We need our own 400 W AC servo motor for the small machine axes our customers build: feeders, pick-and-place slides, little spindles. They run 200 V drives that give 2.6 A continuous and 8 A peak, and they want 1.27 N m at 3000 r/min, 3.82 N m peak and 4500 r/min top speed. It must drop into the usual mounting: 60 mm square flange, 50 h7 pilot 3 mm high, four 5.5 mm holes on a 70 mm circle, and a 14 h6 shaft 30 mm long with a 5 x 5 x 20 key. The shaft sees up to 245 N across it, 5 mm from the tip, and 74 N along it either way. The drive wants 2048 pulses a turn plus an index over three RS-422 pairs, and the rotor's pole position on those same pairs at switch-on. It supplies 5 V, 300 mA.

Keep the body within 140 mm behind the mounting face, and the lead outlets within 20 mm of the 60 mm section, leads aside. Mass no more than 2 kg, allowing 0.2 kg for leads and plugs; those we settle with each customer, so just bring out tails of 7 mm power lead and 6 mm signal lead. Rotor inertia under 0.3 kg cm2, because these axes start and stop all day. It runs at full load in 40 °C air on a 250 x 250 x 6 mm aluminium plate, and needs IP44 apart from the shaft opening, which the machine covers.

We'll build 20,000 a year and I want it at about 70 euros to make. We have machining, grinding, presses, a winding room and painting in house, and regular suppliers for castings, forgings, mouldings, profiles, sintered parts, rubber, circuit boards and catalogue parts.

The designer's answer:

**Torque out of a 60 mm square**

1.27 N m at 314 rad/s is the 400 W. The section is fixed by the flange, and the mounting screws must be driven from behind, so all four long corners are lost. That leaves room for a stator of 55 mm. I settle on a rotor 26.9 mm over its wrap and 52 mm long. The shear on its surface is torque / (2πr²L): 21.5 kPa rated and 65 kPa at peak, which asks for strong magnets. Ferrite has about a third of neodymium's remanence, so at the same current it needs about 156 mm of stack, more than the whole body may have. Neodymium it is.

A fatter, shorter rotor is tempting. At equal torque, length falls with r², so inertia rises with r². Core and magnets now make about 0.176 kg cm2 and the rest of the rotor 0.054. At 34 mm over the magnets the first figure becomes 0.29 and the total passes 0.3. I stay at 26.5 mm over the magnets.

Eight poles face twelve teeth. Cogging then repeats 24 times a turn, every 15°, so I split the magnets into two rows and offset them by 7.5°, half a period. Each of the sixteen segments is 3 mm thick in the middle and 2.4 mm at its edges, glued to a core turned on the C45 shaft. That saves a separate rotor core and a joint, which helps the price. At 4500 r/min a 4.75 g magnet pulls outward with about 12 N; that is 0.06 MPa on its seat, where hot epoxy bears over 1 MPa, so the glue and a 0.2 mm glass-fibre wrap hold it, and 0.4 mm of air remains to the teeth.

A one-piece stator ring would have to be wound through its 2 mm slot mouths. A needle's lane of 2 x 9.7 mm takes 19 of a slot's 63 mm². I stamp single teeth instead, wind each by itself and join them by tongue and groove. Each coil has 200 turns of 0.30 mm wire, 14.1 mm² of copper in a 31.7 mm² half slot. Moulded slot walls 0.8 mm thick would eat into that, so 0.15 mm film lines the slots and small mouldings cover only the stack's ends. Four coils in parallel make a phase: 0.65 A in each is 9.2 A/mm² rated. I estimate 1.36 N m at 2.6 A and 3.9 N m at 8 A, hot, and 142 V between phases at 4500 r/min, all still to be tested.

**Getting the heat out and holding the teeth round**

Twelve loose teeth need a hoop, and the coils need a path for their heat. An aluminium frame does both, shrunk on by 0.1 mm. A frame bored 0.03 mm large still has 0.07 mm; aluminium outgrows steel by 11.5 µm/m per degree, so 0.07 / 55 / 11.5e-6 gives 110 degrees of margin, to 130 °C. A 2 mm pin keys the stator, and resin cast under vacuum fills the ends and bonds it. The resin also closes in the four-layer ring board that joins the coils. The price is that a burnt winding cannot be repaired.

The frame's wall is 2.5 mm at mid-side. Die-cast with 1.5° of draft, it would change by 1.9 mm over its 72 mm length, so I extrude it in 6063, saw it and bore it. In steel it would weigh 0.29 kg more, and with zinc end castings the motor would pass 2 kg. The two brackets and the encoder cover are die-cast A380: at 20,000 a year their tools pay, where milling them from solid would not fit 70 euros. Four M3 screws, 80 mm long, draw both brackets onto the frame. No standard length suits, so we have them headed and rolled.

**A shaft that must not disturb the disc**

The side load acts 30.9 mm in front of the front bearing's middle, and the bearings are 81.1 mm apart. The front one takes 245 x 112 / 81.1 = 338 N, the rear one 93 N. Bending is about 23 MPa beside the front bearing. Tripled for the notches of reliefs and keyway that is 69 MPa, where C45 bears about 250 MPa in rotating bending.

The encoder sits at the rear, so the rear bearing, a 6000, locates the rotor. Its outer ring is held between a shoulder and a circlip, its inner ring likewise, and a knock on the shaft's tip runs into metal. The front 6202 floats; at 88 °C the housing outgrows the shaft by about 0.06 mm between the bearings. A wave washer pushes it rearwards with 60 N, and an O-ring round it resists creep. With 74 N of thrust added, the rear bearing's equivalent load is 0.56 x 93 + 1.65 x 134 = 273 N. Against a 4.55 kN rating that is about 26,000 h at 3000 r/min with both loads always at their limit.

The rotor goes in from the front, through the 35 mm bearing seat, and a pressed steel cap on three M2 screws closes it. The cap clears the shaft by 0.5 mm a side; it is no seal.

**Reading 2048 lines**

A finished encoder with pole tracks would take too large a share of 70 euros, so I build one from a disc, a lamp and a sensor chip. A magnetic chip at the shaft's end would be cheaper, but it has to divide one magnetic period into 2048 pulses. On a chromed glass disc the lines are simply there, 41 µm apart at 13.5 mm radius.

The disc is centred on a brass hub within 5 µm and glued. The hub slides on the shaft and stands out through the board, so gap and pole angle are set last, with the board live. The gap is 0.2 mm on a feeler. The preload holds the disc at its nearest, so end play can only open it. One moulded PPS frame carries lamp and board, and its wall keeps the lead's cores off the disc.

Sent straight from the sensor, its six signals would need six pairs, and the lead has three. So a reset chip on the board holds a selector on the pole signals for at least 140 ms after switch-on, then lets it pass the two pulse tracks and the index; a line driver puts them on the pairs. The chips are at most 1.75 mm high, where the cover leaves 10.2 mm. The lamp takes 50 mA, the pairs about 30 mA each into 100 ohms and the chips some 20 mA: 160 mA of the drive's 300.

**Leads through thin walls**

The power lead enters over the joint of frame and rear bracket. Screws have no depth in 2.5 mm, so a die-cast block hooks into a T-slot in the bracket and is bedded in epoxy. A low gland keeps it at 16.7 mm above the section. The signal lead passes a rubber grommet under a small clamp on the cover. The phase cores are soldered into the ring board before potting; earth goes to a tag on the rear bracket.

**Order of work**

Wind the teeth, join them, solder on the board, shrink on the frame and pot. Set the outlet block over the lead, then add the brackets and tie screws. Press in the balanced rotor, fit its circlip, washer and cap. Fit the gland, then optics, hub and board, and set the disc. Clamp the lead in the cover, plug it in and close up. Four screws give access to the encoder again.

**Against the brief**

- Mounting, shaft and key: met, to the sizes given. The 15 mm bearing seat starts only at the mounting face; begun at the pilot's front, it would take 3 mm from the 14 h6. A coupling wider than the cap's hole still has only 27.6 mm, because the bearing cap stands 2.4 mm in front of that face.
- Body length: met, 124.5 mm. Outlets: met, 16.7 mm at the gland. Tails: met, 7 mm power lead and 6 mm signal lead.
- Mass: met, 1.7 kg with leads and plugs.
- Inertia: met, 0.23 kg cm2.
- Rated and peak torque, top speed: to be tested. The estimated peak is only 2% over the target; if it falls short, the stack must grow into the 15.5 mm of body length still free.
- Shaft loads: met for strength. An outward pull above 60 N overcomes the preload and lets the rotor take up the rear bearing's end play, which opens the optical gap; the signal there is to be tested. If it fails, the washer must press with more than the brief's 74 N.
- Full load on the plate at 40 °C: to be tested. I estimate 57 W of losses, 111 °C in the winding and 88 °C at the housing; wire, film and resin are good for 155 °C. There is no thermal switch, so overload protection rests on the drive.
- 2048 pulses, index and pole signals: to be tested; the disc carries the tracks, and selector and line driver bring all six signals out over the three pairs. Supply current, estimated at 160 mA: to be tested. The price of the three added chips is still to be worked out.
- IP44 without the shaft opening: to be tested. The cover has an O-ring, but the frame's two joints are metal to metal; the winding's live joints behind them lie in resin. Should water get in, both joints need sealant.
- 70 euros: not costed; parts and working time have to be priced before release. The extruded frame, die-cast ends, core turned on the shaft and encoder built from components serve it.

design.py (build123d, millimetres) builds the pieces and their assembly, and ends with product, the parts list, where each made piece names the folder of its shop programs. Its other words: bodies: what moves as one, the first standing still; joins: how the copies of a body hold; joints: a tree, each at 0 in the pose drawn; flexible: thin and springy; cables: drawn only; order: each copy with the way it comes from, and how far; show: about six seconds of the product at work; stands: false if it is held, hung or bolted down; mounted: what a wall, door or bench holds; part_of: the larger machine; in_place: wound, tied or threaded where it sits; carries: the load of its use; yearly: how many are made in a year; spec: the ratings, loads, sizes and flows of such a product; drives: what moves each axis; tolerances: datums, sizes and fits that matter, by piece. Part 1 of 2:

FILE: design.py
"""AC servo motor, 400 W, 200 V, 3000 r/min: 60 mm flange, keyed shaft, optical encoder.

Round pieces are drawn about their z axis, which points from the flange to the rear; their y axis points up.
Names that end in _Z are distances behind the mounting face.
"""

import functools
import math

from build123d import *


# Outline of the body
SIDE = 60
LENGTH = 124.5
LEDGE = 19.5  # from the axis to the walls of the corner reliefs
RELIEF_R = 5.3
LEDGE_R = 2
LEAD_IN = 0.4  # chamfer of bores, spigots and seats
DRAFT = 1.5
CORE_DRAFT = 3
STOCK = 0.5  # on cast faces that are machined

# Flange: pilot 50 h7, four holes for M5 on a 70 mm circle
FLANGE_T = 6
FLANGE_R = 3.5
FLANGE_PARTING = 3
BOLT_CIRCLE = 70
BOLT_HOLE = 5.5
PILOT_D = 50
PILOT_H = 3
RECESS_D = 47
POCKET_Z = 4  # floor of the cored pockets
LEDGE_CORE = 3.8

# Frame and tie screws
FRAME_Z = 11.5
FRAME_L = 72
FRAME_RAW_BORE = 53.4  # as extruded
FRAME_STEP_D = 54  # in front of the stator's shoulder
SPIGOT_L = 2  # both brackets enter the frame with H7/js6
SPIGOT_BORE = 51.2
NOTCH_R, NOTCH_DEPTH = 4, 2.2  # way for the power cores
PIN_PLAY = 0.1  # a side, in the extruded groove for the stator's pin; the potting fills it
SCREW_R = 30.4  # circle of the tie and cover screws
TIE_ANGLES = (31, 121, 211, 301)
COVER_ANGLES = (59, 149, 239, 329)
TIE_L, TIE_THREAD_L, TIE_SHANK = 80, 12, 2.7
TIE_HEAD, TIE_SOCKET = (5.5, 3), (2.5, 1.6)  # as ISO 4762 M3
TIE_SEAT = 2.5  # rear bracket under the heads
TIE_COUNTERBORE = 5.8
M3, M3_CLEAR, M3_PITCH = 3, 3.4, 0.5
M2, M2_CLEAR, M2_PITCH = 2, 2.4, 0.4
TIE_TAP = 6.5  # depth

# Bearings: shielded 6202 and 6000 with C3 play, bore x outside x width. The rear one, next to the encoder, locates the rotor; the front one floats
FRONT_BEARING = (15, 35, 11)
REAR_BEARING = (10, 26, 8)
REAR_HOUSING_D = 25.98  # as N6, so that the warm aluminium still holds the ring; pressed in with retaining compound
HUB_WALL = 2.6
WAVE_OD, WAVE_ID, WAVE_T, WAVE_H = 34.6, 29, 0.4, 1.7  # wave washer, at its working height
WAVE_FREE = 3.4  # its free height
WAVE_PRESS = 0.3  # drawn only so far into the cap
CREEP_RING = (35, 1)  # O-ring that keeps the floating ring from creeping in its seat: bore, cord
CREEP_GROOVE_D, CREEP_GROOVE_Z = 36.6, 5.2
BORE_CLIP_T, BORE_CLIP_B, BORE_CLIP_LUG, BORE_CLIP_HOLE, BORE_CLIP_GAP = 1.2, 2.8, 4.7, 2, 5.3  # DIN 472 26 x 1.2
BORE_CLIP_GROOVE, BORE_CLIP_SLOT, BORE_CLIP_EDGE = 27.2, 1.3, 1.8
SHAFT_CLIP_T, SHAFT_CLIP_B, SHAFT_CLIP_LUG, SHAFT_CLIP_HOLE, SHAFT_CLIP_WIDE, SHAFT_CLIP_GAP = 1, 1.8, 3.3, 1.5, 3, 2.4  # DIN 471 10 x 1
SHAFT_CLIP_GROOVE, SHAFT_CLIP_SLOT, SHAFT_CLIP_EDGE = 9.6, 1.1, 1.1

# Bearing cap
CAP_T = 0.8
CAP_D = 46.6
CAP_DOME_D, CAP_DOME_H = 36.8, 2.1
CAP_BEND = 0.6  # inner radius
CAP_STEP_D = 30.8
CAP_STEP = 0.3
CAP_HOLE = 15
CAP_SCREW_R = 21
CAP_ANGLES = (90, 210, 330)
CAP_SCREW_L = 5
CAP_TAP = 5  # depth

# Shaft: end 14 h6 x 30 with a key 5 x 5 x 20 to DIN 6885, seat 3 deep
SHAFT_D = 14
SHAFT_OUT = 30
KEY_W, KEY_L, KEY_SEAT = 5, 20, 3
KEY_FIT = 0.03  # the keyway is P9, so that the key stays in
KEY_ANGLE = 285
SHAFT_CHAMFER = 0.3
CENTRE_HOLE = (1.6, 3.35, 3.5)  # DIN 332 A: drill, mouth, depth
REAR_CENTRE_HOLE = (1, 2.12, 2.2)
COLLAR_D = 18  # before and behind the core
FRONT_SEAT_D, REAR_SEAT_D = 15.01, 10.005  # pressed into the bearings, as m5 and k5
REAR_SHOULDER_D = 13
NECK_D = 9
STUB_D = 5.99  # the encoder hub slides on it
UNDERCUT = (0.2, 1.1)  # depth and width of the grinding reliefs

# Stator
TEETH = 12
STATOR_D = 55
SHRINK_FIT = 0.1  # the closed ring is gauged to +0.03/0, and the loosest fit grips up to 130 C
STATOR_BORE = 27.7
STACK_Z = 19
STACK_L = 52
SHEET = 0.5
TOOTH_W = 4
YOKE = 24.5  # from the axis to the yoke's flat underside
SHOE = 14.8  # from the axis to the root of the shoe
SHOE_TIP = 0.5
SLOT_MOUTH = 2
TONGUE_R, TONGUE_AT = 0.5, 26.4  # tongue and groove between neighbouring yokes
DIMPLE_D, DIMPLE_H, DIMPLE_AT = 1.6, 0.25, (17.5, 24.5)  # half-sheared pegs, which interlock the sheets of a stack
STATOR_PIN = (2, 20)  # clocks and keys the stator in the frame
FILM = 0.15  # slots are lined with film between two caps, since moulded halves of 0.8 wall leave too little copper
LINER_LAP = 2.5  # of the film past the stack, and of its two flaps over each other: the creepage to the core
SADDLE_H = 3
INSULATOR_WALL = 0.85
INSULATOR_FLANGE, INSULATOR_REACH = 5, 6.5  # past the stack: its outer flange and its inner flange
TERMINAL_BLOCK = (2, 7.2)  # thickness and width of the rear cap's outer flange, where it holds the pins
WIRE_SLOT = 1  # leads the start of the wire out from under the turns
STAND_OFF = 6.8  # from the stack to the connection board
TERMINAL_R, TERMINAL_SPREAD = 25.6, 5  # the pins' circle, and their degrees to each side of the tooth
TERMINAL_PIN = (0.8, 6.5)
TERMINAL_SEAT, TERMINAL_DEPTH, TERMINAL_HOLE = 0.75, 2.5, 1.1  # its hole in the cap; its hole in the board
GATE_MARK = (0.1, 2, 0.6)  # what stays of the gate on the outer flange
TURNS, WIRE = 200, 0.3  # ten layers hold 215 turns of the thickest grade 2 wire
COIL_BUILD = 3.3  # ten layers and their crossings
COIL_GAP = 0.1  # a side, between the flaps of neighbours, for the wire's bow
RESIN_SKIN, RESIN_GAP = 0.5, 0.3  # over the caps; from the brackets' spigots, which stop the stator
RING_BOARD = (34, 53.8, 1.2)  # inside and outside diameter, thickness
BOARD_T = 1.6
PHASE_PAD_R, PHASE_HOLE = 19.5, 1.15
PHASE_ANGLES = {"U": 90, "V": 120, "W": 60}  # near the outlet, each over a slot, where the end turns leave room for its solder joint

# Rotor
POLES = 8
CORE_D = 20.5  # turned on the shaft
MAGNET_T, MAGNET_EDGE = 3, 2.4
MAGNET_SPAN = 43
ROW_OFFSET = 7.5
BOND = 0.03  # glue line
WRAP_T = 0.2
BALANCE_T, BALANCE_BORE = 0.8, 18.2
BALANCE_HOLE, BALANCE_HOLE_R = 1.6, 11.2
PUTTY_R, PUTTY_W, PUTTY_H, PUTTY_SPAN = 11.2, 3.2, 2, 55  # as much as balancing asks for

# Rear bracket, from its joint with the frame
REAR_L = 8
REAR_PARTING = 4.5
REAR_BEARING_AT = -0.5
POCKET_FLOOR = 6
DECK = 9  # floor of the encoder's recess
DECK_D = 48
RING_D, RING_TOP = 52.6, 11.3  # spigot of the cover
RING_PLAY = 0.05  # off the spigot
O_RING = (51, 1)  # bore, cord
GROOVE_D, GROOVE_AT, GROOVE_W = 51.1, 8.8, 1.5
SHAFT_HOLE = 22  # passes the sleeve that backs the inner ring while the rotor is pressed in
BOSS_D, BOSS_AT, BOSS_R = 7, 3, 18.5
OPTICS_ANGLES = (205, 335)
EARTH_R, EARTH_ANGLE = 19, 165  # its boss is left bare
SLOT_W, SLOT_MOUTH_W, SLOT_LIP = 20.4, 17, 2.1  # T-slot of the outlet block
COVER_SCREW_L = 35

# Encoder cover, from its rim
COVER_DRAFT = 0.85
COVER_END = 2.5
COVER_EDGE_R = 1.2
COVER_NOTCH = (23, 11, 4.5)  # its walls from the axis, and its depth
PAD_H = 2
GROMMET_D, GROMMET_SEAT = 8.8, 1.5
LEAD_HOLE, GROMMET_TAIL = 7.8, 6.2  # the grommet lines the hole

# Outlets
GLAND_Z = 84
BLOCK = (14.6, 21, 4.5)
BLOCK_DRAFT = 4
LEG_L, LEG_IN, LEG_H = 4, 5.3, 4.6  # hooked legs
SLOT_PLAY = 0.2
GLAND_THREAD, GLAND_PITCH = 10, 1
GLAND_AF, GLAND_H = 14, 12
GLAND_HEX = (1.5, 6.8)
GLAND_TURN = 18
BEAD_W, BEAD_H = 2.8, 3.2  # fillet of sealant
BED = 0.2  # film of sealant under the block
POWER_D, SIGNAL_D = 7, 6
CLAMP_Z = 98.5
CLAMP = (11, 29, 6.5)
CLAMP_R = 4
CLAMP_PITCH = 20
CLAMP_COUNTERBORE = (6, 2.8)
CLAMP_TAP = 5.2  # depth
CLAMP_MOUTH = 7.6  # top of the cone that takes the grommet
GROMMET_SQUEEZE = 0.3

# Encoder
HUB_BORE, HUB_D, HUB_L = 6, 12, 13  # it stands out through the board, where it is set for gap and pole angle
HUB_FLANGE_D, HUB_FLANGE_T = 19, 1.5
HUB_LIFT = 0.6  # from the shoulder that it rests on while the board goes on
SET_SCREW_AT, SET_SCREW_ANGLES = 10, (0, 90)  # from the hub's front face; from the key
DISC_D, DISC_BORE, DISC_T = 33, 12.4, 1  # its bore is wide, so that the track is centred on the hub within 0.005 before the glue sets
DISC_Z = 107.5
TRACK_R = 13.5
OPTIC_GAP = 0.2  # set on a feeler; the preload holds the disc at its nearest, so end play can only open it
MASK = (4, 4, 0.6)
SENSOR = (5, 5, 0.9)
OPTICS_BASE, OPTICS_WALL, OPTICS_HOLE = 2, 2, 11
GUARD = 17.5  # from the axis to the flat wall between the disc and the lead's cores
WINDOW_AT, WINDOW_W = 7.5, 7  # for the feeler, on the side away from the lead
OPTICS_RIM = 1.2
OPTICS_PLAY = 0.1  # a side, in the recess
BOARD_PLAY = 0.3  # a side, in the rim and on the screws, to set the sensor over the track
BOARD_SCREW = (2.2, 6.5)
OPTICS_FLAT = 23  # from the axis to the gate's flat
POST_D, POST_R, POST_HOLE, POST_DEPTH = 4.6, 19.6, 1.9, 6
POST_ANGLES = (30, 150, 245)
TOWER_D, TOWER_H, LED_SEAT = 8.5, 12, 8
LED_D, LED_FLANGE, LED_H, LED_LEG = 4.7, 5.4, 6, 2.5
LED_PITCH, LED_PAD_R, LED_PAD_HOLE = 2.54, 19.5, 0.7
ENCODER_BOARD_D, ENCODER_BOARD_FLAT, ENCODER_BOARD_HOLE = 45, 16, 13.4
SOCKET = (14.5, 4.05, 4.25)
SOCKET_WAYS, SOCKET_PITCH = 9, 1.25
PLUG = (12.5, 5.7, 2.8)
LOGIC_CHIP, LOGIC_AT = (6, 9.9, 1.75), 12.5  # SO-16 over its leads: line driver and selector, to both sides of the hub
RESET_CHIP, RESET_AT = (2.4, 2.9, 1.1), (8, -12)  # SOT-23 over its leads

# Leads, cut off short of their plugs: from their inner ends as (straight, then radius and angle of a bend toward -y)
POWER_LEAD = ((19, 11, 45), (55.5, 0, 0))
SIGNAL_START = 55  # above the floor
SIGNAL_LEAD = ((19, 13.5, 105), (5, 20, -20), (5.5, 0, 0))
POWER_CORE, SIGNAL_CORE, LED_WIRE = 1.5, 0.8, 0.8
SHIELD_D = 4.8
TAG_T, TAG_EYE_AT = 0.3, 10.5  # solder tag M3
LOCK_WASHER = (3.6, 5.6, 1)  # DIN 7980 M3

# Labels: length, width, place of the middle along the motor and across it
RATING_LABEL = (34, 22, 39, 0)
TEST_LABEL = (15, 24, 115, -2.5)
LABEL_T, LABEL_R = 0.1, 1.5

# Worked out from the above
REAR_Z = FRAME_Z + FRAME_L
COVER_Z = REAR_Z + REAR_L
COVER_L = LENGTH - COVER_Z
FRONT_BEARING_Z = CAP_T - CAP_DOME_H + WAVE_H
COLLAR_Z = FRONT_BEARING_Z + FRONT_BEARING[2]
REAR_BEARING_Z = REAR_Z + REAR_BEARING_AT
REAR_SHOULDER_AT = REAR_BEARING_AT + REAR_BEARING[2]
HUB_END = REAR_BEARING_AT - BORE_CLIP_SLOT - BORE_CLIP_EDGE
SHAFT_CLIP_Z = REAR_Z + REAR_SHOULDER_AT
STACK_END_Z = STACK_Z + STACK_L
HUB_Z = DISC_Z - HUB_FLANGE_T
STUB_Z = HUB_Z - HUB_LIFT
SHAFT_END_Z = HUB_Z + HUB_L + 0.5
LAYERS = round(STACK_L / SHEET)
SECTOR = 360 / TEETH
TOOTH_ANGLES = [SECTOR * (k + 0.5) for k in range(TEETH)]
TERMINAL_ANGLES = (-TERMINAL_SPREAD, TERMINAL_SPREAD)
RING_BOARD_Z = STACK_END_Z + STAND_OFF
ROTOR_D = CORE_D + 2 * MAGNET_T
OPTICS_Z = REAR_Z + DECK
MASK_Z = DISC_Z + DISC_T + OPTIC_GAP
ENCODER_BOARD_Z = MASK_Z + MASK[2] + SENSOR[2]
BOARD_SCREW_HOLE = BOARD_SCREW[0] + 2 * BOARD_PLAY
PAD_TOP = SIDE / 2 + PAD_H
LEAD_AT = CLAMP_Z - COVER_Z
SOCKET_Y = ENCODER_BOARD_FLAT - 0.8  # its mouth
ON_FLOOR = (Align.CENTER, Align.CENTER, Align.MIN)


def polar(r, degrees):
    return r * math.cos(math.radians(degrees)), r * math.sin(math.radians(degrees))


def around(r, angles):
    return [polar(r, a) for a in angles]


def lean(depth, degrees):
    return depth * math.tan(math.radians(degrees))


def half_section(*points, rounds=()):
    """A sketch of (radius, z) points to revolve; rounds: (index of a point, radius)."""
    with BuildSketch(Plane.XZ) as sketch:
        Polygon(*points, align=None)
        for k, radius in rounds:
            fillet(sketch.vertices().sort_by_distance((*points[k], 0))[0], radius)
    return sketch.sketch


def body_outline(z):
    """The square with its four corners relieved for the mounting bolts."""
    with BuildSketch(Plane.XY.offset(z)) as sketch:
        Rectangle(SIDE, SIDE)
        with GridLocations(SIDE, SIDE, 2, 2):
            RectangleRounded(SIDE - 2 * LEDGE, SIDE - 2 * LEDGE, RELIEF_R, mode=Mode.SUBTRACT)
        fillet([v for v in sketch.vertices() if max(abs(v.X), abs(v.Y)) > SIDE / 2 - 0.01], LEDGE_R)
    return sketch.sketch


def blind_hole(d, depth):
    """A drilled hole that goes down from z = 0 and ends in the drill's point."""
    with BuildPart() as hole:
        revolve(half_section((0, 0), (d / 2, 0), (d / 2, -depth), (0, -depth - 0.3 * d)), Axis.Z)
    return hole.part


def tapped_hole(d, pitch, depth):
    """A blind thread that goes down from z = 0, with its tap drill two pitches deeper."""
    with BuildPart() as hole:
        add(blind_hole(d - pitch, depth + 2 * pitch))
        with Locations((0, 0, -depth)):
            Cylinder(d / 2, depth, align=ON_FLOOR)
    return hole.part


# Housing


@functools.cache
def front_casting():
    """The front bracket as it leaves the die."""
    top, tip, hub, wall = FRAME_Z + STOCK, FRAME_Z + SPIGOT_L + STOCK, FRONT_BEARING[1] / 2 + HUB_WALL, SPIGOT_BORE / 2
    seat, waist = FRONT_BEARING[1] / 2 - 0.3, FRAME_Z / 2
    with BuildPart() as casting:
        with BuildSketch(Plane.XY.offset(FLANGE_PARTING)) as flange:
            RectangleRounded(SIDE, SIDE, FLANGE_R)
        extrude(flange.sketch, -FLANGE_PARTING - STOCK, taper=DRAFT)
        extrude(flange.sketch, FLANGE_T - FLANGE_PARTING, taper=DRAFT)
        extrude(body_outline(FLANGE_PARTING), top - FLANGE_PARTING, taper=DRAFT)
        with Locations((0, 0, -PILOT_H - STOCK)):  # pilot
            Cone(PILOT_D / 2 + 0.3, PILOT_D / 2 + STOCK, PILOT_H, align=ON_FLOOR)
        revolve(half_section((wall - 0.2, top), (FRAME_STEP_D / 2 + STOCK, top), (FRAME_STEP_D / 2 + 0.4, tip), (wall - 0.1, tip)), Axis.Z)  # spigot
        revolve(half_section((0, -PILOT_H - STOCK), (RECESS_D / 2 - 0.3, -PILOT_H - STOCK), (RECESS_D / 2 - STOCK, CAP_T - STOCK), (seat, CAP_T - STOCK),
                             (seat - lean(waist + STOCK, CORE_DRAFT), waist), (seat + 0.05, top), (0, top)), Axis.Z, mode=Mode.SUBTRACT)  # recess and bearing seat
        with BuildPart(mode=Mode.SUBTRACT) as pockets:  # between hub and wall, with a web at each cap screw
            with BuildSketch(Plane.XY.offset(top)) as mouths:
                Circle(wall - 0.6)
                Circle(hub, mode=Mode.SUBTRACT)
                with PolarLocations(CAP_SCREW_R + 1, len(CAP_ANGLES), CAP_ANGLES[0]):
                    Rectangle(10, 4.4, mode=Mode.SUBTRACT)
                fillet(mouths.vertices(), 1.6)
            extrude(amount=POCKET_Z - top, taper=CORE_DRAFT)
            fillet(pockets.edges().group_by(Axis.Z)[0], 0.8)
        for angles, mouth, deep in ((TIE_ANGLES, M3 - M3_PITCH, TIE_TAP), (COVER_ANGLES, LEDGE_CORE, top - POCKET_Z)):  # the ledges are cored
            with Locations(*[(x, y, top - deep) for x, y in around(SCREW_R, angles)]):
                Cone(mouth / 2 - lean(deep, 2), mouth / 2, deep, align=ON_FLOOR, mode=Mode.SUBTRACT)
    return casting.part


def make_front_bracket():
    pilot, recess, seat, spigot, c, far = PILOT_D / 2, RECESS_D / 2, FRONT_BEARING[1] / 2, FRAME_STEP_D / 2, LEAD_IN, SIDE
    tip = FRAME_Z + SPIGOT_L
    with BuildPart() as bracket:
        add(front_casting())
        revolve(half_section((0, -PILOT_H - 1), (far, -PILOT_H - 1), (far, 0), (pilot, 0), (pilot, c - PILOT_H), (pilot - c, -PILOT_H), (recess, -PILOT_H), (recess, CAP_T),
                             (seat + c, CAP_T), (seat, CAP_T + c), (seat, tip), (0, tip)),
                Axis.Z, mode=Mode.SUBTRACT)  # mounting face, pilot, recess and bearing seat
        with Locations((0, 0, CREEP_GROOVE_Z)):
            Cylinder(CREEP_GROOVE_D / 2, GROOVE_W, align=ON_FLOOR, mode=Mode.SUBTRACT)
        revolve(half_section((0, FRAME_Z), (SPIGOT_BORE / 2 + 0.2, FRAME_Z), (SPIGOT_BORE / 2 + 0.2, tip), (spigot - c, tip), (spigot, tip - c), (spigot, FRAME_Z),
                             (far, FRAME_Z), (far, tip + 1), (0, tip + 1)), Axis.Z, mode=Mode.SUBTRACT)  # joint face and spigot
        with PolarLocations(BOLT_CIRCLE / 2, 4, 45):
            Cylinder(BOLT_HOLE / 2, FLANGE_T, align=ON_FLOOR, mode=Mode.SUBTRACT)
        with Locations(*[(x, y, FRAME_Z) for x, y in around(SCREW_R, TIE_ANGLES)]):
            add(tapped_hole(M3, M3_PITCH, TIE_TAP), mode=Mode.SUBTRACT)
        with Locations(*[Location((x, y, CAP_T), (180, 0, 0)) for x, y in around(CAP_SCREW_R, CAP_ANGLES)]):
            add(tapped_hole(M2, M2_PITCH, CAP_TAP), mode=Mode.SUBTRACT)
    return bracket.part


def pin_groove():
    """The groove in the frame's bore, behind the first tooth."""
    with BuildSketch() as sketch:
        with PolarLocations(STATOR_D / 2 - STATOR_PIN[0], 1, TOOTH_ANGLES[0]):
            SlotCenterToCenter(2 * STATOR_PIN[0], STATOR_PIN[0] + 2 * PIN_PLAY)
    return sketch.sketch


def make_frame():
    step, bore, shoulder, c = FRAME_STEP_D / 2, STATOR_D / 2, STACK_Z - FRAME_Z, LEAD_IN
    with BuildPart() as frame:
        extrude(body_outline(0), FRAME_L)
        extrude(pin_groove(), FRAME_L, mode=Mode.SUBTRACT)
        with Locations(*around(SCREW_R, TIE_ANGLES)):
            Cylinder(M3_CLEAR / 2, FRAME_L, align=ON_FLOOR, mode=Mode.SUBTRACT)
        revolve(half_section((0, 0), (step + c, 0), (step, c), (step, shoulder), (bore, shoulder), (bore, FRAME_L - c), (bore + c, FRAME_L), (0, FRAME_L)), Axis.Z, mode=Mode.SUBTRACT)
        with BuildSketch(Plane.XZ.offset(-SIDE / 2)):  # notch for the power cores
            with Locations((0, FRAME_L + NOTCH_R - NOTCH_DEPTH)):
                Circle(NOTCH_R)
        extrude(amount=SIDE / 4, mode=Mode.SUBTRACT)
    return frame.part


def bosses():
    return [*around(BOSS_R, OPTICS_ANGLES), polar(EARTH_R, EARTH_ANGLE)]


@functools.cache
def rear_casting():
    """The rear bracket as it leaves the die."""
    tip, hub_end, top = -SPIGOT_L - STOCK, HUB_END - STOCK, RING_TOP + STOCK
    wall, hub, seat = SPIGOT_BORE / 2 + 0.4, REAR_BEARING[1] / 2 + HUB_WALL, REAR_BEARING[1] / 2 - 0.3
    slope = lean(POCKET_FLOOR - tip, CORE_DRAFT)
    with BuildPart() as casting:
        extrude(body_outline(REAR_PARTING), -REAR_PARTING - STOCK, taper=DRAFT)
        extrude(body_outline(REAR_PARTING), REAR_L + STOCK - REAR_PARTING, taper=DRAFT)
        revolve(half_section((0, hub_end), (hub, hub_end), (hub + 0.5, tip), (STATOR_D / 2 + 0.4, tip), (STATOR_D / 2 + STOCK, -STOCK), (RING_D / 2 + STOCK, REAR_L + STOCK), (RING_D / 2 + 0.35, top),
                             (DECK_D / 2 - 0.35, top), (DECK_D / 2 - STOCK, DECK + STOCK), (0, DECK + STOCK)), Axis.Z)  # spigots and deck
        revolve(half_section((hub - 0.1, hub_end), (hub + slope, POCKET_FLOOR), (wall - slope, POCKET_FLOOR), (wall, tip), (wall, hub_end),
                             rounds=((1, 1), (2, 1))), Axis.Z, mode=Mode.SUBTRACT)  # room for the cores
        with Locations(*[(x, y, BOSS_AT) for x, y in bosses()]):
            Cone(BOSS_D / 2, BOSS_D / 2 + lean(POCKET_FLOOR + 1 - BOSS_AT, CORE_DRAFT), POCKET_FLOOR + 1 - BOSS_AT, align=ON_FLOOR)
        revolve(half_section((0, hub_end), (seat, hub_end), (seat - lean(REAR_SHOULDER_AT - hub_end, CORE_DRAFT), REAR_SHOULDER_AT - STOCK), (0, REAR_SHOULDER_AT - STOCK)), Axis.Z, mode=Mode.SUBTRACT)  # bearing seat
        with BuildSketch(Plane.XY.offset(REAR_PARTING)):  # T-slot for the outlet block
            with Locations((0, SIDE / 2 - SLOT_LIP)):
                Rectangle(SLOT_W, 6, align=(Align.CENTER, Align.MAX))
                Rectangle(SLOT_MOUTH_W, 8)
        extrude(amount=tip - REAR_PARTING, taper=-DRAFT, mode=Mode.SUBTRACT)
    return casting.part


def make_rear_bracket():
    spigot, ring, seat, deck, c, far = STATOR_D / 2, (RING_D - RING_PLAY) / 2, REAR_HOUSING_D / 2, DECK_D / 2, LEAD_IN, SIDE
    between, low = REAR_BEARING[1] / 2 + HUB_WALL + 2, HUB_END - 1
    with BuildPart() as bracket:
        add(rear_casting())
        revolve(half_section((0, low), (far, low), (far, 0), (spigot, 0), (spigot, c - SPIGOT_L), (spigot - c, -SPIGOT_L), (between, -SPIGOT_L), (between, HUB_END),
                             (seat + c, HUB_END), (seat, HUB_END + c), (seat, REAR_SHOULDER_AT), (SHAFT_HOLE / 2, REAR_SHOULDER_AT), (SHAFT_HOLE / 2, RING_TOP), (0, RING_TOP)),
                Axis.Z, mode=Mode.SUBTRACT)  # joint face, spigot and bearing seat
        with Locations((0, 0, REAR_BEARING_AT - BORE_CLIP_SLOT)):
            Cylinder(BORE_CLIP_GROOVE / 2, BORE_CLIP_SLOT, align=ON_FLOOR, mode=Mode.SUBTRACT)
        revolve(half_section((0, DECK), (deck, DECK), (deck, RING_TOP - c), (deck + c, RING_TOP), (ring - c, RING_TOP), (ring, RING_TOP - c), (ring, GROOVE_AT + GROOVE_W),
                             (GROOVE_D / 2, GROOVE_AT + GROOVE_W), (GROOVE_D / 2, GROOVE_AT), (ring, GROOVE_AT), (ring, REAR_L), (far, REAR_L), (far, RING_TOP + 1), (0, RING_TOP + 1)),
                Axis.Z, mode=Mode.SUBTRACT)  # encoder's recess, the cover's spigot and the O-ring's groove
        with Locations(*[(x, y, REAR_L) for x, y in around(SCREW_R, TIE_ANGLES)]):
            CounterBoreHole(M3_CLEAR / 2, TIE_COUNTERBORE / 2, REAR_L - TIE_SEAT, REAR_L)
        with Locations(*around(SCREW_R, COVER_ANGLES), *bosses()):
            Cylinder(M3 / 2, DECK, align=ON_FLOOR, mode=Mode.SUBTRACT)
    return bracket.part


@functools.cache
def cover_casting():
    """The encoder cover as it leaves the die."""
    inner, across, deep = COVER_NOTCH
    mouth, roof = RING_D / 2 - 0.3, COVER_L - COVER_END
    with BuildPart() as casting:
        extrude(body_outline(-STOCK), COVER_L + STOCK, taper=COVER_DRAFT)
        fillet(casting.faces().sort_by(Axis.Z)[-1].edges(), COVER_EDGE_R)
        with BuildSketch(Plane.XY.offset(COVER_L - deep)):  # notches for the screws' heads
            with PolarLocations(0, 4):
                with Locations((across, inner)):
                    RectangleRounded(SIDE / 4, SIDE / 4, 1.5, align=(Align.MIN, Align.MIN))
        extrude(amount=deep + 1, taper=-DRAFT, mode=Mode.SUBTRACT)
        with BuildPart():  # pad of the lead clamp
            with BuildSketch(Plane.XY.offset(-STOCK)):
                with Locations((0, PAD_TOP + STOCK)):
                    Rectangle(CLAMP[1] + 0.5, PAD_H + 2, align=(Align.CENTER, Align.MAX))
            pad = extrude(amount=STOCK + LEAD_AT + CLAMP[0] / 2, taper=COVER_DRAFT)
            fillet(pad.faces().sort_by(Axis.Z)[-1].edges().sort_by(Axis.X)[::3], CLAMP_R)
        revolve(half_section((0, -STOCK), (mouth, -STOCK), (mouth - lean(roof, 1.8), roof), (0, roof), rounds=((2, 2),)), Axis.Z, mode=Mode.SUBTRACT)
    return casting.part


def make_encoder_cover():
    bore, deep, c = RING_D / 2, RING_TOP - REAR_L + 0.3, LEAD_IN
    with BuildPart() as cover:
        add(cover_casting())
        revolve(half_section((0, -1), (SIDE, -1), (SIDE, 0), (bore + c, 0), (bore, 2 * c), (bore, deep), (bore - 1, deep + 1), (0, deep + 1)), Axis.Z, mode=Mode.SUBTRACT)  # rim and bore
        with Locations(*around(SCREW_R, COVER_ANGLES)):
            Cylinder(M3_CLEAR / 2, COVER_L, align=ON_FLOOR, mode=Mode.SUBTRACT)
        with Locations(Location((0, PAD_TOP, LEAD_AT), (-90, 0, 0))):  # the pad's face and holes
            Box(SIDE, SIDE, 1, align=ON_FLOOR, mode=Mode.SUBTRACT)
            CounterBoreHole(LEAD_HOLE / 2, GROMMET_D / 2, GROMMET_SEAT, 10)
            with GridLocations(CLAMP_PITCH, 0, 2, 1):
                add(tapped_hole(M3, M3_PITCH, CLAMP_TAP), mode=Mode.SUBTRACT)
    return cover.part


def make_tie_screw():
    """A socket screw that is longer than the standard's; its shank has the size of the thread's blank."""
    (head, high), (across, deep), shank, thread = TIE_HEAD, TIE_SOCKET, TIE_SHANK / 2, TIE_THREAD_L - TIE_L
    with BuildPart() as screw:
        revolve(half_section((0, -TIE_L), (M3 / 2, -TIE_L), (M3 / 2, thread), (shank, thread), (shank, 0), (head / 2, 0), (head / 2, high - 0.3), (head / 2 - 0.3, high), (0, high)), Axis.Z)
        with BuildSketch(Plane.XY.offset(high)):
            RegularPolygon(across / 2, 6, major_radius=False)
        extrude(amount=-deep, mode=Mode.SUBTRACT)
    return screw.part


def cap_face(shift):
    """(radius, z) of the cap's outer face, or with shift = CAP_T of its inner face, and the radii of its bends."""
    land = -CAP_DOME_H
    points = [(CAP_HOLE / 2, land - CAP_STEP + shift), (CAP_STEP_D / 2 - 0.6 - shift / 5, land - CAP_STEP + shift), (CAP_STEP_D / 2 + 0.2 - shift / 5, land + shift),
              (CAP_DOME_D / 2 - shift, land + shift), (CAP_DOME_D / 2 - shift, shift), (CAP_D / 2, shift)]
    return points, (CAP_BEND + CAP_T - shift, CAP_BEND + shift)


def make_bearing_cap():
    (outer, (crown, root)), (inner, (hollow, heel)) = cap_face(0), cap_face(CAP_T)
    with BuildPart() as cap:
        revolve(half_section(*outer, *inner[::-1], rounds=((3, crown), (4, root), (7, heel), (8, hollow))), Axis.Z)
        with Locations(*around(CAP_SCREW_R, CAP_ANGLES)):
            Cylinder(M2_CLEAR / 2, 2 * CAP_T, mode=Mode.SUBTRACT)
    return cap.part


# Stator: a tooth points along -x toward the axis, and its stack is centred on z = 0


def tooth_outline():
    edge, tip = SECTOR / 2, SECTOR / 2 - math.degrees(SLOT_MOUTH / STATOR_BORE)
    back, bore = (STATOR_D + SHRINK_FIT) / 2, STATOR_BORE / 2
    flank = [polar(back, edge), (YOKE, lean(YOKE, edge)), (YOKE, TOOTH_W / 2), (SHOE, TOOTH_W / 2), polar(bore + SHOE_TIP, tip), polar(bore, tip)]
    with BuildSketch() as sketch:
        with BuildLine():
            Polyline(*flank)
            Polyline(*[(x, -y) for x, y in flank])
            CenterArc((0, 0), back, -edge, 2 * edge)
            CenterArc((0, 0), bore, -tip, 2 * tip)
        make_face()
        with Locations((STATOR_D / 2, 0)):  # notch for the pin
            Circle(STATOR_PIN[0] / 2, mode=Mode.SUBTRACT)
    return sketch.sketch


def keyed_outline():
    """The tooth with a tongue on one end of its yoke and a groove in the other."""
    with BuildSketch() as sketch:
        add(tooth_outline())
        with Locations(polar(TONGUE_AT, SECTOR / 2)):
            Circle(TONGUE_R)
        with Locations(polar(TONGUE_AT, -SECTOR / 2)):
            Circle(TONGUE_R, mode=Mode.SUBTRACT)
    return sketch.sketch


def make_tooth_lamination():
    with BuildPart() as lamination:
        extrude(keyed_outline(), SHEET)
        with Locations(*[(x, 0) for x in DIMPLE_AT]):
            Cylinder(DIMPLE_D / 2, SHEET + DIMPLE_H, align=ON_FLOOR)
            Cylinder(DIMPLE_D / 2, DIMPLE_H, align=ON_FLOOR, mode=Mode.SUBTRACT)
    return lamination.part


def flange_width(x):
    return lean(x, SECTOR / 2) - COIL_GAP


def insulator_flanges(outer_high):
    """(middle, thickness, width, height) of the inner and the outer flange."""
    return [(SHOE - INSULATOR_WALL / 2, INSULATOR_WALL, 2 * flange_width(SHOE - INSULATOR_WALL), INSULATOR_REACH),
            (YOKE + INSULATOR_WALL / 2, INSULATOR_WALL, 2 * flange_width(YOKE), outer_high)]


def terminal_flanges():
    thick, wide = TERMINAL_BLOCK
    return [*insulator_flanges(STAND_OFF), (YOKE + thick / 2, thick, wide, INSULATOR_FLANGE)]


def saddle_between(flanges):
    """It stands on an end of the stack and carries the end turns."""
    with BuildPart() as cap:
        with Locations(((SHOE + YOKE) / 2, 0)):
            Box(YOKE - SHOE + INSULATOR_WALL, TOOTH_W, SADDLE_H, align=ON_FLOOR)
        fillet(cap.edges().filter_by(Axis.X).group_by(Axis.Z)[-1], SADDLE_H - LINER_LAP)
        for x, thick, wide, high in flanges:
            with BuildSketch():
                with Locations((x, 0)):
                    Rectangle(thick, wide)
            extrude(amount=high, taper=0.5)
    return cap.part


def make_insulator_cap():
    return saddle_between(insulator_flanges(INSULATOR_FLANGE))


def make_terminal_cap():
    """The rear cap: it holds the coil's two pins, and the connection board rests on the ears beside them."""
    with BuildPart() as cap:
        add(saddle_between(terminal_flanges()))
        for z, wide in ((INSULATOR_FLANGE, TERMINAL_BLOCK[1]), (SADDLE_H, WIRE_SLOT)):  # room to wrap the pins, and the slot for the wire's start
            with BuildSketch(Plane.XY.offset(z)):
                with Locations((YOKE, 0)):
                    Rectangle(3 * TERMINAL_BLOCK[0], wide)
            extrude(amount=STAND_OFF, taper=-1, mode=Mode.SUBTRACT)
        with Locations(*[(x, y, INSULATOR_FLANGE - TERMINAL_DEPTH) for x, y in around(TERMINAL_R, TERMINAL_ANGLES)]):
            Cylinder(TERMINAL_SEAT / 2, TERMINAL_DEPTH, align=ON_FLOOR, mode=Mode.SUBTRACT)
        with Locations(*[(x, 0) for x in DIMPLE_AT]):  # it sits on the last sheet's pegs
            Cylinder(DIMPLE_D / 2 + 0.1, DIMPLE_H + 0.15, align=ON_FLOOR, mode=Mode.SUBTRACT)
    return cap.part


def make_slot_liner():
    """A channel of film on one flank of the tooth, drawn with its flaps folded over the finished coil, where they part the phases."""
    flank, top, tip = TOOTH_W / 2, TOOTH_W / 2 + 2 * FILM + COIL_BUILD, YOKE - LINER_LAP
    knee = (top + COIL_GAP) / lean(1, SECTOR / 2)
    with BuildPart() as liner:
        with BuildSketch() as film:
            Polygon((SHOE, flank), (YOKE, flank), (YOKE, flange_width(YOKE)), (SHOE, flange_width(SHOE)), align=None)
            fillet(film.vertices(), FILM + 0.1)
            offset(amount=-FILM, mode=Mode.SUBTRACT)
            with Locations((knee, top - 3 * FILM)):  # the long flap turns in under the short one
                Rectangle(tip - knee, 1, align=Align.MIN, mode=Mode.SUBTRACT)
            with Locations((knee, top - FILM)):
                Rectangle(YOKE - 2 * FILM - knee, FILM, align=Align.MIN)
        extrude(amount=STACK_L / 2 + LINER_LAP, both=True)
    return liner.part


def bobbin_section(build):
    """What the turns are wound on, with so much wound on it."""
    with BuildSketch(Plane.YZ.offset(SHOE + FILM)) as sketch:
        RectangleRounded(TOOTH_W + 2 * (FILM + build), STACK_L + 2 * (SADDLE_H + build), SADDLE_H - LINER_LAP + build)
    return sketch.sketch


def slot_wedge(inset):
    """The room between shoe and yoke, to both sides of the tooth."""
    with BuildSketch() as sketch:
        Polygon(*[(x, way * (flange_width(x) - inset)) for x, way in ((SHOE, -1), (YOKE, -1), (YOKE, 1), (SHOE, 1))], align=None)
    return sketch.sketch


@functools.cache
def coil_body():
    """The room that the turns fill, with the tooth still in it."""
    with BuildPart() as body:
        extrude(bobbin_section(COIL_BUILD), YOKE - SHOE - 2 * FILM)
        extrude(slot_wedge(FILM + 0.01), STACK_L, both=True, mode=Mode.INTERSECT)
    return body.part


def make_coil():
    # the turns are one body
    (x, y), pin = polar(TERMINAL_R, TERMINAL_SPREAD), TERMINAL_PIN[0] / 2
    first, wrap = STACK_L / 2 + SADDLE_H + WIRE, STACK_L / 2 + INSULATOR_FLANGE + WIRE
    with BuildPart() as coil:
        add(coil_body())
        extrude(bobbin_section(0), YOKE, mode=Mode.SUBTRACT)
        for way in ([(YOKE - 1, 0, first), (x, 0, first), (x, 0, wrap + WIRE), (x, -y, wrap + WIRE)], [(YOKE - 1, y, wrap), (x, y, wrap)]):  # start and end of the wire
            with BuildLine() as path:
                FilletPolyline(*way, radius=WIRE) if len(way) > 2 else Line(*way)
            with BuildSketch(Plane.YZ.offset(YOKE - 1)):
                with Locations(way[0][1:]):
                    Circle(WIRE / 2)
            sweep(path=path.wire())
        with Locations((x, -y, wrap - WIRE + 0.05), (x, y, wrap - WIRE + 0.05)):  # four turns round each pin, soldered
            Cylinder(pin + WIRE, 4 * WIRE, align=ON_FLOOR)
            Cylinder(pin, 4 * WIRE, align=ON_FLOOR, mode=Mode.SUBTRACT)
    return coil.part


def make_pin(d, length):
    with BuildPart() as pin:
        Cylinder(d / 2, length, align=ON_FLOOR)
        chamfer(pin.edges().filter_by(GeomType.CIRCLE), 0.2)
    return pin.part


def make_potting():
    """Resin, cast under vacuum in the frame round a mandrel: it closes in coils, board and the ends of the phase cores, and bonds the stator to the frame."""
    bore, step, back, end, middle = STATOR_BORE / 2, FRAME_STEP_D / 2, STATOR_D / 2, STACK_L / 2, STACK_Z + STACK_L / 2
    reach, board, hub = end + INSULATOR_REACH + RESIN_SKIN, RING_BOARD_Z - middle, RING_BOARD[0] / 2 - RESIN_SKIN
    front, rear = FRAME_Z + SPIGOT_L + RESIN_GAP - middle, REAR_Z - SPIGOT_L - RESIN_GAP - middle
    with BuildPart() as wound:
        extrude(tooth_outline(), end, both=True)
        extrude(slot_wedge(0), end + LINER_LAP, both=True)
        add(coil_body())
        with Locations(((SHOE + YOKE) / 2, 0)):
            Box(YOKE - SHOE, TOOTH_W, STACK_L + 2 * SADDLE_H)
        for way, flanges in ((-1, insulator_flanges(INSULATOR_FLANGE)), (1, terminal_flanges())):
            for x, thick, wide, high in flanges:
                with Locations((x, 0, way * (end + high / 2))):
                    Box(thick, wide, high)
            with Locations((YOKE + flanges[-1][1], 0, way * (end + GATE_MARK[2] / 2))):
                Box(2 * GATE_MARK[0], *GATE_MARK[1:])
        with Locations((YOKE - FILM, 0, end)):  # the wire's ends and their wraps
            Box(TERMINAL_BLOCK[0] + FILM, TERMINAL_BLOCK[1], STAND_OFF, align=(Align.MIN, Align.CENTER, Align.MIN))
        with Locations(*[(x, y, end + INSULATOR_FLANGE - TERMINAL_DEPTH) for x, y in around(TERMINAL_R, TERMINAL_ANGLES)]):
            Cylinder(TERMINAL_PIN[0] / 2, TERMINAL_PIN[1], align=ON_FLOOR)
    with BuildPart() as resin:
        revolve(half_section((bore, -reach), (SPIGOT_BORE / 2 - 0.1, -reach), (SPIGOT_BORE / 2 - 0.1, front), (step, front), (step, -end), (back, -end), (back, rear), (hub, rear), (hub, reach), (bore, reach)), Axis.Z)
        with Locations((0, 0, front)):
            add(extrude(pin_groove(), rear - front, mode=Mode.PRIVATE))
        with PolarLocations(0, TEETH, TOOTH_ANGLES[0]):
            add(wound.part, mode=Mode.SUBTRACT)
        with Locations((0, 0, board)):
            add(make_flat_ring(*RING_BOARD), mode=Mode.SUBTRACT)
        with Locations(*[(x, y, board + RING_BOARD[2]) for x, y in around(PHASE_PAD_R, PHASE_ANGLES.values())]):
            Cone(POWER_CORE / 2 + 0.05, POWER_CORE / 2 + 0.6, rear - board - RING_BOARD[2], align=ON_FLOOR, mode=Mode.SUBTRACT)
        with Locations(polar(back, TOOTH_ANGLES[0])):
            Cylinder(STATOR_PIN[0] / 2 + 0.02, STATOR_PIN[1], align=ON_FLOOR, mode=Mode.SUBTRACT)
    return resin.part


def make_connection_board():
    with BuildPart() as board:
        with BuildSketch():
            Circle(RING_BOARD[1] / 2)
            Circle(RING_BOARD[0] / 2, mode=Mode.SUBTRACT)
            with Locations(*around(TERMINAL_R, [a + b for a in TOOTH_ANGLES for b in TERMINAL_ANGLES])):
                Circle(TERMINAL_HOLE / 2, mode=Mode.SUBTRACT)
            with Locations(*around(PHASE_PAD_R, PHASE_ANGLES.values())):
                Circle(PHASE_HOLE / 2, mode=Mode.SUBTRACT)
        extrude(amount=RING_BOARD[2])
    return board.part


# Rotor


def shaft_steps():
    """(diameter, from, to) of each step of the shaft, from the tip."""
    diameters = (SHAFT_D, FRONT_SEAT_D, COLLAR_D, CORE_D, COLLAR_D, REAR_SHOULDER_D, REAR_SEAT_D, NECK_D, STUB_D)
    ends = (-SHAFT_OUT, 0, COLLAR_Z, STACK_Z, STACK_END_Z, STACK_END_Z + 3 * BALANCE_T, REAR_BEARING_Z, SHAFT_CLIP_Z + SHAFT_CLIP_SLOT + SHAFT_CLIP_EDGE, STUB_Z, SHAFT_END_Z)
    return list(zip(diameters, ends, ends[1:]))


def shaft_grooves():
    """(diameter, from, to) of the reliefs at the ground shoulders, and of the circlip's groove."""
    deep, wide = UNDERCUT
    return [(FRONT_BEARING[0] - 2 * deep, COLLAR_Z - wide, COLLAR_Z), (REAR_BEARING[0] - 2 * deep, REAR_BEARING_Z, REAR_BEARING_Z + wide),
            (SHAFT_CLIP_GROOVE, SHAFT_CLIP_Z, SHAFT_CLIP_Z + SHAFT_CLIP_SLOT), (HUB_BORE - 2 * deep, STUB_Z, STUB_Z + wide)]


def centre_hole(drill, mouth, depth):
    with BuildPart() as hole:
        cone = (mouth - drill) / 2 / math.tan(math.radians(30))
        revolve(half_section((0, 0), (mouth / 2, 0), (drill / 2, -cone), (drill / 2, -depth), (0, -depth - 0.3 * drill)), Axis.Z)
    return hole.part


def shaft_chamfer(d, next_d):
    """At the edge from the diameter d down to next_d; a low step is all chamfer."""
    step = (d - next_d) / 2
    return step if step < 2 * SHAFT_CHAMFER else SHAFT_CHAMFER


def make_shaft():
    steps, points = shaft_steps(), []
    sizes = [0, *[d for d, _, _ in steps], 0]
    for before, (d, start, end), after in zip(sizes, steps, sizes[2:]):
        r, first, last = d / 2, shaft_chamfer(d, before), shaft_chamfer(d, after)
        points += [(r - first, start), (r, start + first)] if before < d else [(r, start)]
        points += [(r, end - last), (r - last, end)] if after < d else [(r, end)]
    points = [p for p, q in zip(points, [(0, 0), *points]) if math.dist(p, q) > 1e-6]
    with BuildPart() as shaft:
        revolve(half_section((0, -SHAFT_OUT), *points, (0, SHAFT_END_Z)), Axis.Z)
        for d, start, end in shaft_grooves():
            revolve(half_section((d / 2, start), (SHAFT_D, start), (SHAFT_D, end), (d / 2, end)), Axis.Z, mode=Mode.SUBTRACT)
        with Locations(Location((0, 0, -SHAFT_OUT), (180, 0, 0))):
            add(centre_hole(*CENTRE_HOLE), mode=Mode.SUBTRACT)
        with Locations((0, 0, SHAFT_END_Z)):
            add(centre_hole(*REAR_CENTRE_HOLE), mode=Mode.SUBTRACT)
        with BuildSketch(Plane.YZ.offset(SHAFT_D / 2 - KEY_SEAT)):  # keyway, open at the tip
            with Locations((0, -SHAFT_OUT)):
                SlotCenterToCenter(2 * KEY_L, KEY_W - KEY_FIT, rotation=90)
        extrude(amount=KEY_W, mode=Mode.SUBTRACT)
    return shaft.part


def make_magnet():
    """An arc segment whose crown has a smaller radius than its seat, so that it thins toward the edges."""
    seat, half = CORE_D / 2 + BOND, MAGNET_SPAN / 2
    with BuildPart() as magnet:
        with BuildSketch():
            with BuildLine():
                CenterArc((0, 0), seat, -half, MAGNET_SPAN)
                ThreePointArc(polar(seat + MAGNET_EDGE, -half), (ROTOR_D / 2, 0), polar(seat + MAGNET_EDGE, half))
                for a in (-half, half):
                    Line(polar(seat, a), polar(seat + MAGNET_EDGE, a))
            make_face()
        extrude(amount=STACK_L / 2)
    return magnet.part


def make_magnet_wrap():
    with BuildPart() as wrap:
        Cylinder(ROTOR_D / 2 + WRAP_T, STACK_L, align=ON_FLOOR)
        Hole(ROTOR_D / 2)
    return wrap.part


def make_balance_disc():
    with BuildPart() as disc:
        with BuildSketch():
            Circle(ROTOR_D / 2)
            Circle(BALANCE_BORE / 2, mode=Mode.SUBTRACT)
            with PolarLocations(BALANCE_HOLE_R, POLES):
                Circle(BALANCE_HOLE / 2, mode=Mode.SUBTRACT)
        extrude(amount=BALANCE_T)
    return disc.part


def make_balance_putty():
    """A bead on the balance disc, keyed into one of its holes."""
    with BuildPart() as putty:
        with BuildSketch(Plane.XY.offset(BALANCE_T)):
            with BuildLine() as middle:
                CenterArc((0, 0), PUTTY_R, -PUTTY_SPAN / 2, PUTTY_SPAN)
            SlotArc(middle.wire(), PUTTY_W)
        extrude(amount=PUTTY_H)
        fillet(putty.faces().sort_by(Axis.Z)[-1].edges(), 1)
        with Locations((BALANCE_HOLE_R, 0)):
            Cylinder(BALANCE_HOLE / 2 - BOND, BALANCE_T, align=ON_FLOOR)
    return putty.part


def race_split(bore, outside):
    return (bore + 0.32 * (outside - bore)) / 2


def ball_track(bore, outside, width, play=0):
    """The ring that the balls sweep."""
    with BuildPart() as track:
        with Locations((0, 0, width / 2)):
            Torus((bore + outside) / 4, 0.14 * (outside - bore) + play)
    return track.part


def make_inner_ring(bore, outside, width):
    with BuildPart() as ring:
        revolve(half_section((bore / 2, 0), (race_split(bore, outside), 0), (race_split(bore, outside), width), (bore / 2, width), rounds=((0, 0.3), (3, 0.3))), Axis.Z)
        add(ball_track(bore, outside, width, 0.02), mode=Mode.SUBTRACT)
    return ring.part


def make_outer_ring(bore, outside, width):
    # balls, cage and the two shields are one body with the ring
    inner, land, r = race_split(bore, outside) + 0.05, (outside - 0.24 * (outside - bore)) / 2, outside / 2
    with BuildPart() as ring:
        revolve(half_section((inner, 0.3), (land, 0.3), (land, 0), (r, 0), (r, width), (land, width), (land, width - 0.3), (inner, width - 0.3), rounds=((3, 0.6), (4, 0.6))), Axis.Z)
        add(ball_track(bore, outside, width))
    return ring.part


def wave_edge(radius):
    wave = (WAVE_H + WAVE_PRESS - WAVE_T) / 2
    return Edge.make_spline([(*polar(radius, a), wave + wave * math.cos(math.radians(3 * a))) for a in range(0, 360, 10)], periodic=True)


def make_wave_washer():
    """It lies in the cap's dome and presses the front bearing, and with it the rotor, toward the rear bearing's shoulder."""
    with BuildPart() as washer:
        extrude(Face.make_surface_from_curves(wave_edge(WAVE_ID / 2), wave_edge(WAVE_OD / 2)), amount=WAVE_T, dir=(0, 0, 1))
    return washer.part


def make_key():
    with BuildPart() as key:
        Box(KEY_L, KEY_W, KEY_W, align=ON_FLOOR)
        chamfer(key.edges(), 0.3)
    return key.part


# Encoder


def make_encoder_hub():
    bore, neck, flange, c = HUB_BORE / 2, HUB_D / 2, HUB_FLANGE_D / 2, SHAFT_CHAMFER
    with BuildPart() as hub:
        revolve(half_section((bore + c, 0), (flange, 0), (flange, HUB_FLANGE_T), (neck, HUB_FLANGE_T), (neck, HUB_L - c), (neck - c, HUB_L), (bore, HUB_L), (bore, c)), Axis.Z)
        with Locations(*[Rot(0, 0, a) * Location((0, 0, SET_SCREW_AT), (0, 90, 0)) for a in SET_SCREW_ANGLES]):
            Cylinder(M3 / 2, HUB_D, align=ON_FLOOR, mode=Mode.SUBTRACT)
    return hub.part


def make_flat_ring(bore, outside, thickness):
    with BuildPart() as ring:
        Cylinder(outside / 2, thickness, align=ON_FLOOR)
        Hole(bore / 2)
    return ring.part


def make_chip(size):
    with BuildPart() as chip:
        Box(*size, align=ON_FLOOR)
    return chip.part

def make_optics_frame():
    """Base, closed wall and posts for the board, and the tower in which the LED stands under the disc."""
    r, high, rim = DECK_D / 2 - OPTICS_PLAY, ENCODER_BOARD_Z - OPTICS_Z, ENCODER_BOARD_D / 2 + BOARD_PLAY
    slope, inner, top = lean(high, 0.6), DECK_D / 2 - OPTICS_WALL - 0.3, high + OPTICS_RIM
    with BuildPart() as frame:
        revolve(half_section((0, OPTICS_BASE), (r, OPTICS_BASE), (r - slope, top), (0, top)), Axis.Z)
        with BuildPart(mode=Mode.SUBTRACT):  # the disc's room, flat toward the lead
            revolve(half_section((0, OPTICS_BASE), (inner, OPTICS_BASE), (inner + slope, high), (rim, high), (rim + 0.05, top), (0, top)), Axis.Z)
            split(bisect_by=Plane((0, GUARD, OPTICS_BASE), z_dir=(0, -high, slope)))
        split(bisect_by=Plane((0, GUARD + OPTICS_WALL, OPTICS_BASE), z_dir=(0, -high, -slope)))
        with BuildSketch(Plane.XY.offset(DISC_Z - OPTICS_Z - 1)):  # window
            with Locations((WINDOW_AT, -inner)):
                Rectangle(WINDOW_W, 10)
        extrude(amount=high, taper=-1, mode=Mode.SUBTRACT)
        revolve(half_section((OPTICS_HOLE / 2, 0), (r - LEAD_IN, 0), (r, LEAD_IN), (r, OPTICS_BASE), (OPTICS_HOLE / 2 + 0.05, OPTICS_BASE)), Axis.Z)
        split(bisect_by=Plane.XZ.offset(-OPTICS_FLAT))
        with Locations(*[(x, y, OPTICS_BASE) for x, y in around(POST_R, POST_ANGLES)]):
            Cone(POST_D / 2 + slope, POST_D / 2, high - OPTICS_BASE, align=ON_FLOOR)
        with Locations(*around(POST_R, POST_ANGLES)):  # cored from both ends
            Cone(POST_HOLE / 2 + 0.6, POST_HOLE / 2 + 0.4, high - POST_DEPTH, align=ON_FLOOR, mode=Mode.SUBTRACT)
            with Locations((0, 0, high - POST_DEPTH)):
                Cone(POST_HOLE / 2 - 0.06, POST_HOLE / 2, POST_DEPTH, align=ON_FLOOR, mode=Mode.SUBTRACT)
        with Locations((0, -TRACK_R, OPTICS_BASE)):
            Cone(TOWER_D / 2 + 0.15, TOWER_D / 2, TOWER_H - OPTICS_BASE, align=ON_FLOOR)
            Cone(LED_D / 2 - 0.2, LED_D / 2 - 0.1, LED_SEAT - OPTICS_BASE, align=ON_FLOOR, mode=Mode.SUBTRACT)
        with Locations((0, -TRACK_R, LED_SEAT)):
            Cone(LED_FLANGE / 2 + 0.04, LED_FLANGE / 2 + 0.1, TOWER_H - LED_SEAT, align=ON_FLOOR, mode=Mode.SUBTRACT)
        with BuildSketch(Plane.XY.offset(OPTICS_BASE)):  # slot for the LED's wires
            with Locations((0, -TRACK_R - 0.5)):
                Rectangle(LED_PITCH + 1.1, TOWER_D / 2 + 0.5, align=(Align.CENTER, Align.MAX))
        extrude(amount=TOWER_H, taper=-1, mode=Mode.SUBTRACT)
        with Locations(*around(BOSS_R, OPTICS_ANGLES)):
            Cylinder(M3_CLEAR / 2, OPTICS_BASE, align=ON_FLOOR, mode=Mode.SUBTRACT)
    return frame.part


def make_led():
    """A TO-18 can with a lens, standing on its flange."""
    with BuildPart() as led:
        Cylinder(LED_FLANGE / 2, 0.5, align=ON_FLOOR)
        Cylinder(LED_D / 2, LED_H, align=ON_FLOOR)
        fillet(led.faces().sort_by(Axis.Z)[-1].edges(), 1.8)
        with Locations((0, 0, -LED_LEG)):
            with GridLocations(LED_PITCH, 0, 2, 1):
                Cylinder(0.22, LED_LEG, align=ON_FLOOR)
    return led.part


def make_encoder_board():
    with BuildPart() as board:
        with BuildSketch():
            Circle(ENCODER_BOARD_D / 2)
            with Locations((0, ENCODER_BOARD_FLAT)):
                Rectangle(SIDE, SIDE, align=(Align.CENTER, Align.MIN), mode=Mode.SUBTRACT)
            Circle(ENCODER_BOARD_HOLE / 2, mode=Mode.SUBTRACT)
            with Locations(*around(POST_R, POST_ANGLES)):
                Circle(BOARD_SCREW_HOLE / 2, mode=Mode.SUBTRACT)
            with Locations((-LED_PITCH / 2, -LED_PAD_R), (LED_PITCH / 2, -LED_PAD_R)):
                Circle(LED_PAD_HOLE / 2, mode=Mode.SUBTRACT)
        extrude(amount=BOARD_T)
    return board.part


def make_encoder_plug():
    """It points along -y from the socket's mouth at y = 0; the rib on top is its key and latch."""
    wide, long, high = PLUG
    with BuildPart() as plug:
        with Locations((0, long / 2 - 3, 0.5)):
            Box(wide, long, high, align=ON_FLOOR)
            Box(4, long, high + 0.4, align=ON_FLOOR)
    return plug.part


def make_encoder_socket():
    wide, long, high = SOCKET
    with BuildPart() as socket:
        with Locations((0, -long / 2, 0)):
            Box(wide, long, high, align=ON_FLOOR)
        add(make_encoder_plug(), mode=Mode.SUBTRACT)
    return socket.part


# Outlets: z points up from the face that they stand on, x along the motor


def leg_middle():
    return REAR_Z + SLOT_PLAY + LEG_L / 2 - GLAND_Z


@functools.cache
def block_casting():
    """The outlet block as it leaves the die."""
    long, wide, high = BLOCK
    leg = SLOT_W / 2 - SLOT_PLAY - LEG_IN
    with BuildPart() as casting:
        with BuildSketch():
            RectangleRounded(long, wide, 1.5)
        extrude(amount=high, taper=BLOCK_DRAFT)
        fillet(casting.faces().sort_by(Axis.Z)[-1].edges(), 0.7)
        with BuildSketch():
            with Locations((leg_middle(), 0)):
                with GridLocations(0, 2 * LEG_IN + leg, 1, 2):
                    Rectangle(LEG_L, leg)
        extrude(amount=-LEG_H, taper=2)
        Cone(GLAND_THREAD / 2 - 1.1, GLAND_THREAD / 2 - 0.75, high, align=ON_FLOOR, mode=Mode.SUBTRACT)
    return casting.part


def make_outlet_block():
    with BuildPart() as block:
        add(block_casting())
        Cylinder(GLAND_THREAD / 2, BLOCK[2], align=ON_FLOOR, mode=Mode.SUBTRACT)
        for way, side in ((1, Align.MIN), (-1, Align.MAX)):  # grooves for the lips of the T-slot
            with Locations((0, way * (SLOT_MOUTH_W / 2 - SLOT_PLAY), 0)):
                Box(BLOCK[0], BLOCK[1], BED + SLOT_LIP + SLOT_PLAY, align=(Align.CENTER, side, Align.MAX), mode=Mode.SUBTRACT)
    return block.part


def make_sealant_bead():
    """A hollow fillet round the front and sides of the block, and the film that it is bedded on all round."""
    long, wide, _ = BLOCK
    with BuildPart() as bead:
        for z, out in ((0, BEAD_W), (0.35, 0.68 * BEAD_W), (1, 0.38 * BEAD_W), (2, 0.12 * BEAD_W), (BEAD_H, -0.1)):
            with BuildSketch(Plane.XY.offset(z)):
                RectangleRounded(long + 2 * out, wide + 2 * out, 1.5 + out)
        loft(ruled=True)
        split(bisect_by=Plane.YZ.offset(long / 2 - 1), keep=Keep.BOTTOM)
        with BuildSketch():
            RectangleRounded(long, wide, 1.5)
        extrude(amount=BED)
        with BuildSketch(Plane.XY.offset(BED)):
            RectangleRounded(long, wide, 1.5)
        extrude(amount=BLOCK[2], taper=BLOCK_DRAFT, mode=Mode.SUBTRACT)
        Box(GLAND_THREAD, SLOT_MOUTH_W, BED, align=ON_FLOOR, mode=Mode.SUBTRACT)
    return bead.part


def make_gland_body():
    bore, low = POWER_D / 2 + 0.1, GLAND_HEX[0] - 0.2
    with BuildPart() as body:
        with BuildSketch():
            RegularPolygon(GLAND_AF / 2 - 1, 6, major_radius=False)
        extrude(amount=low)
        revolve(half_section((0, 0.5 - BLOCK[2]), (GLAND_THREAD / 2, 0.5 - BLOCK[2]), (GLAND_THREAD / 2, 0.5), (5.7, 0.5), (5.7, 8), (0, 8)), Axis.Z)
        revolve(half_section((0, -BLOCK[2]), (bore, -BLOCK[2]), (bore, 3), (4.7, 3), (4.7, 8), (0, 8)), Axis.Z, mode=Mode.SUBTRACT)
    return body.part


def make_gland_seal():
    """Drawn free: body and nut press it onto the lead."""
    with BuildPart() as seal:
        revolve(half_section((POWER_D / 2, 3), (4.9, 3), (4.9, 8.5), (POWER_D / 2 + 0.6, GLAND_H - 1), (POWER_D / 2, GLAND_H - 1)), Axis.Z)
    return seal.part


def make_gland_nut():
    low, high = GLAND_HEX
    with BuildPart() as nut:
        with BuildSketch(Plane.XY.offset(low)):
            RegularPolygon(GLAND_AF / 2, 6, major_radius=False)
        extrude(amount=high - low)
        revolve(half_section((0, low), (GLAND_AF / 2 - 0.05, low), (GLAND_AF / 2 - 0.05, GLAND_H), (0, GLAND_H), rounds=((2, 2.4),)), Axis.Z)
        revolve(half_section((0, low), (5.7, low), (5.7, 8.5), (4.7, 8.5), (POWER_D / 2 + 0.4, GLAND_H - 1), (POWER_D / 2 + 0.4, GLAND_H), (0, GLAND_H)), Axis.Z, mode=Mode.SUBTRACT)
    return nut.part


def make_lead_clamp():
    long, wide, high = CLAMP
    sink, deep = CLAMP_COUNTERBORE
    with BuildPart() as clamp:
        with BuildSketch():
            RectangleRounded(long, wide, CLAMP_R)
        extrude(amount=high, taper=2)
        fillet(clamp.faces().sort_by(Axis.Z)[-1].edges(), 0.8)
        Cone(GROMMET_D / 2, CLAMP_MOUTH / 2, high, align=ON_FLOOR, mode=Mode.SUBTRACT)  # squeezes the grommet
        with GridLocations(0, CLAMP_PITCH, 1, 2):
            Cone(M3_CLEAR / 2 + 0.3, M3_CLEAR / 2, high - deep, align=ON_FLOOR, mode=Mode.SUBTRACT)
            with Locations((0, 0, high - deep)):
                Cone(sink / 2 - 0.1, sink / 2 + 0.1, deep, align=ON_FLOOR, mode=Mode.SUBTRACT)
    return clamp.part
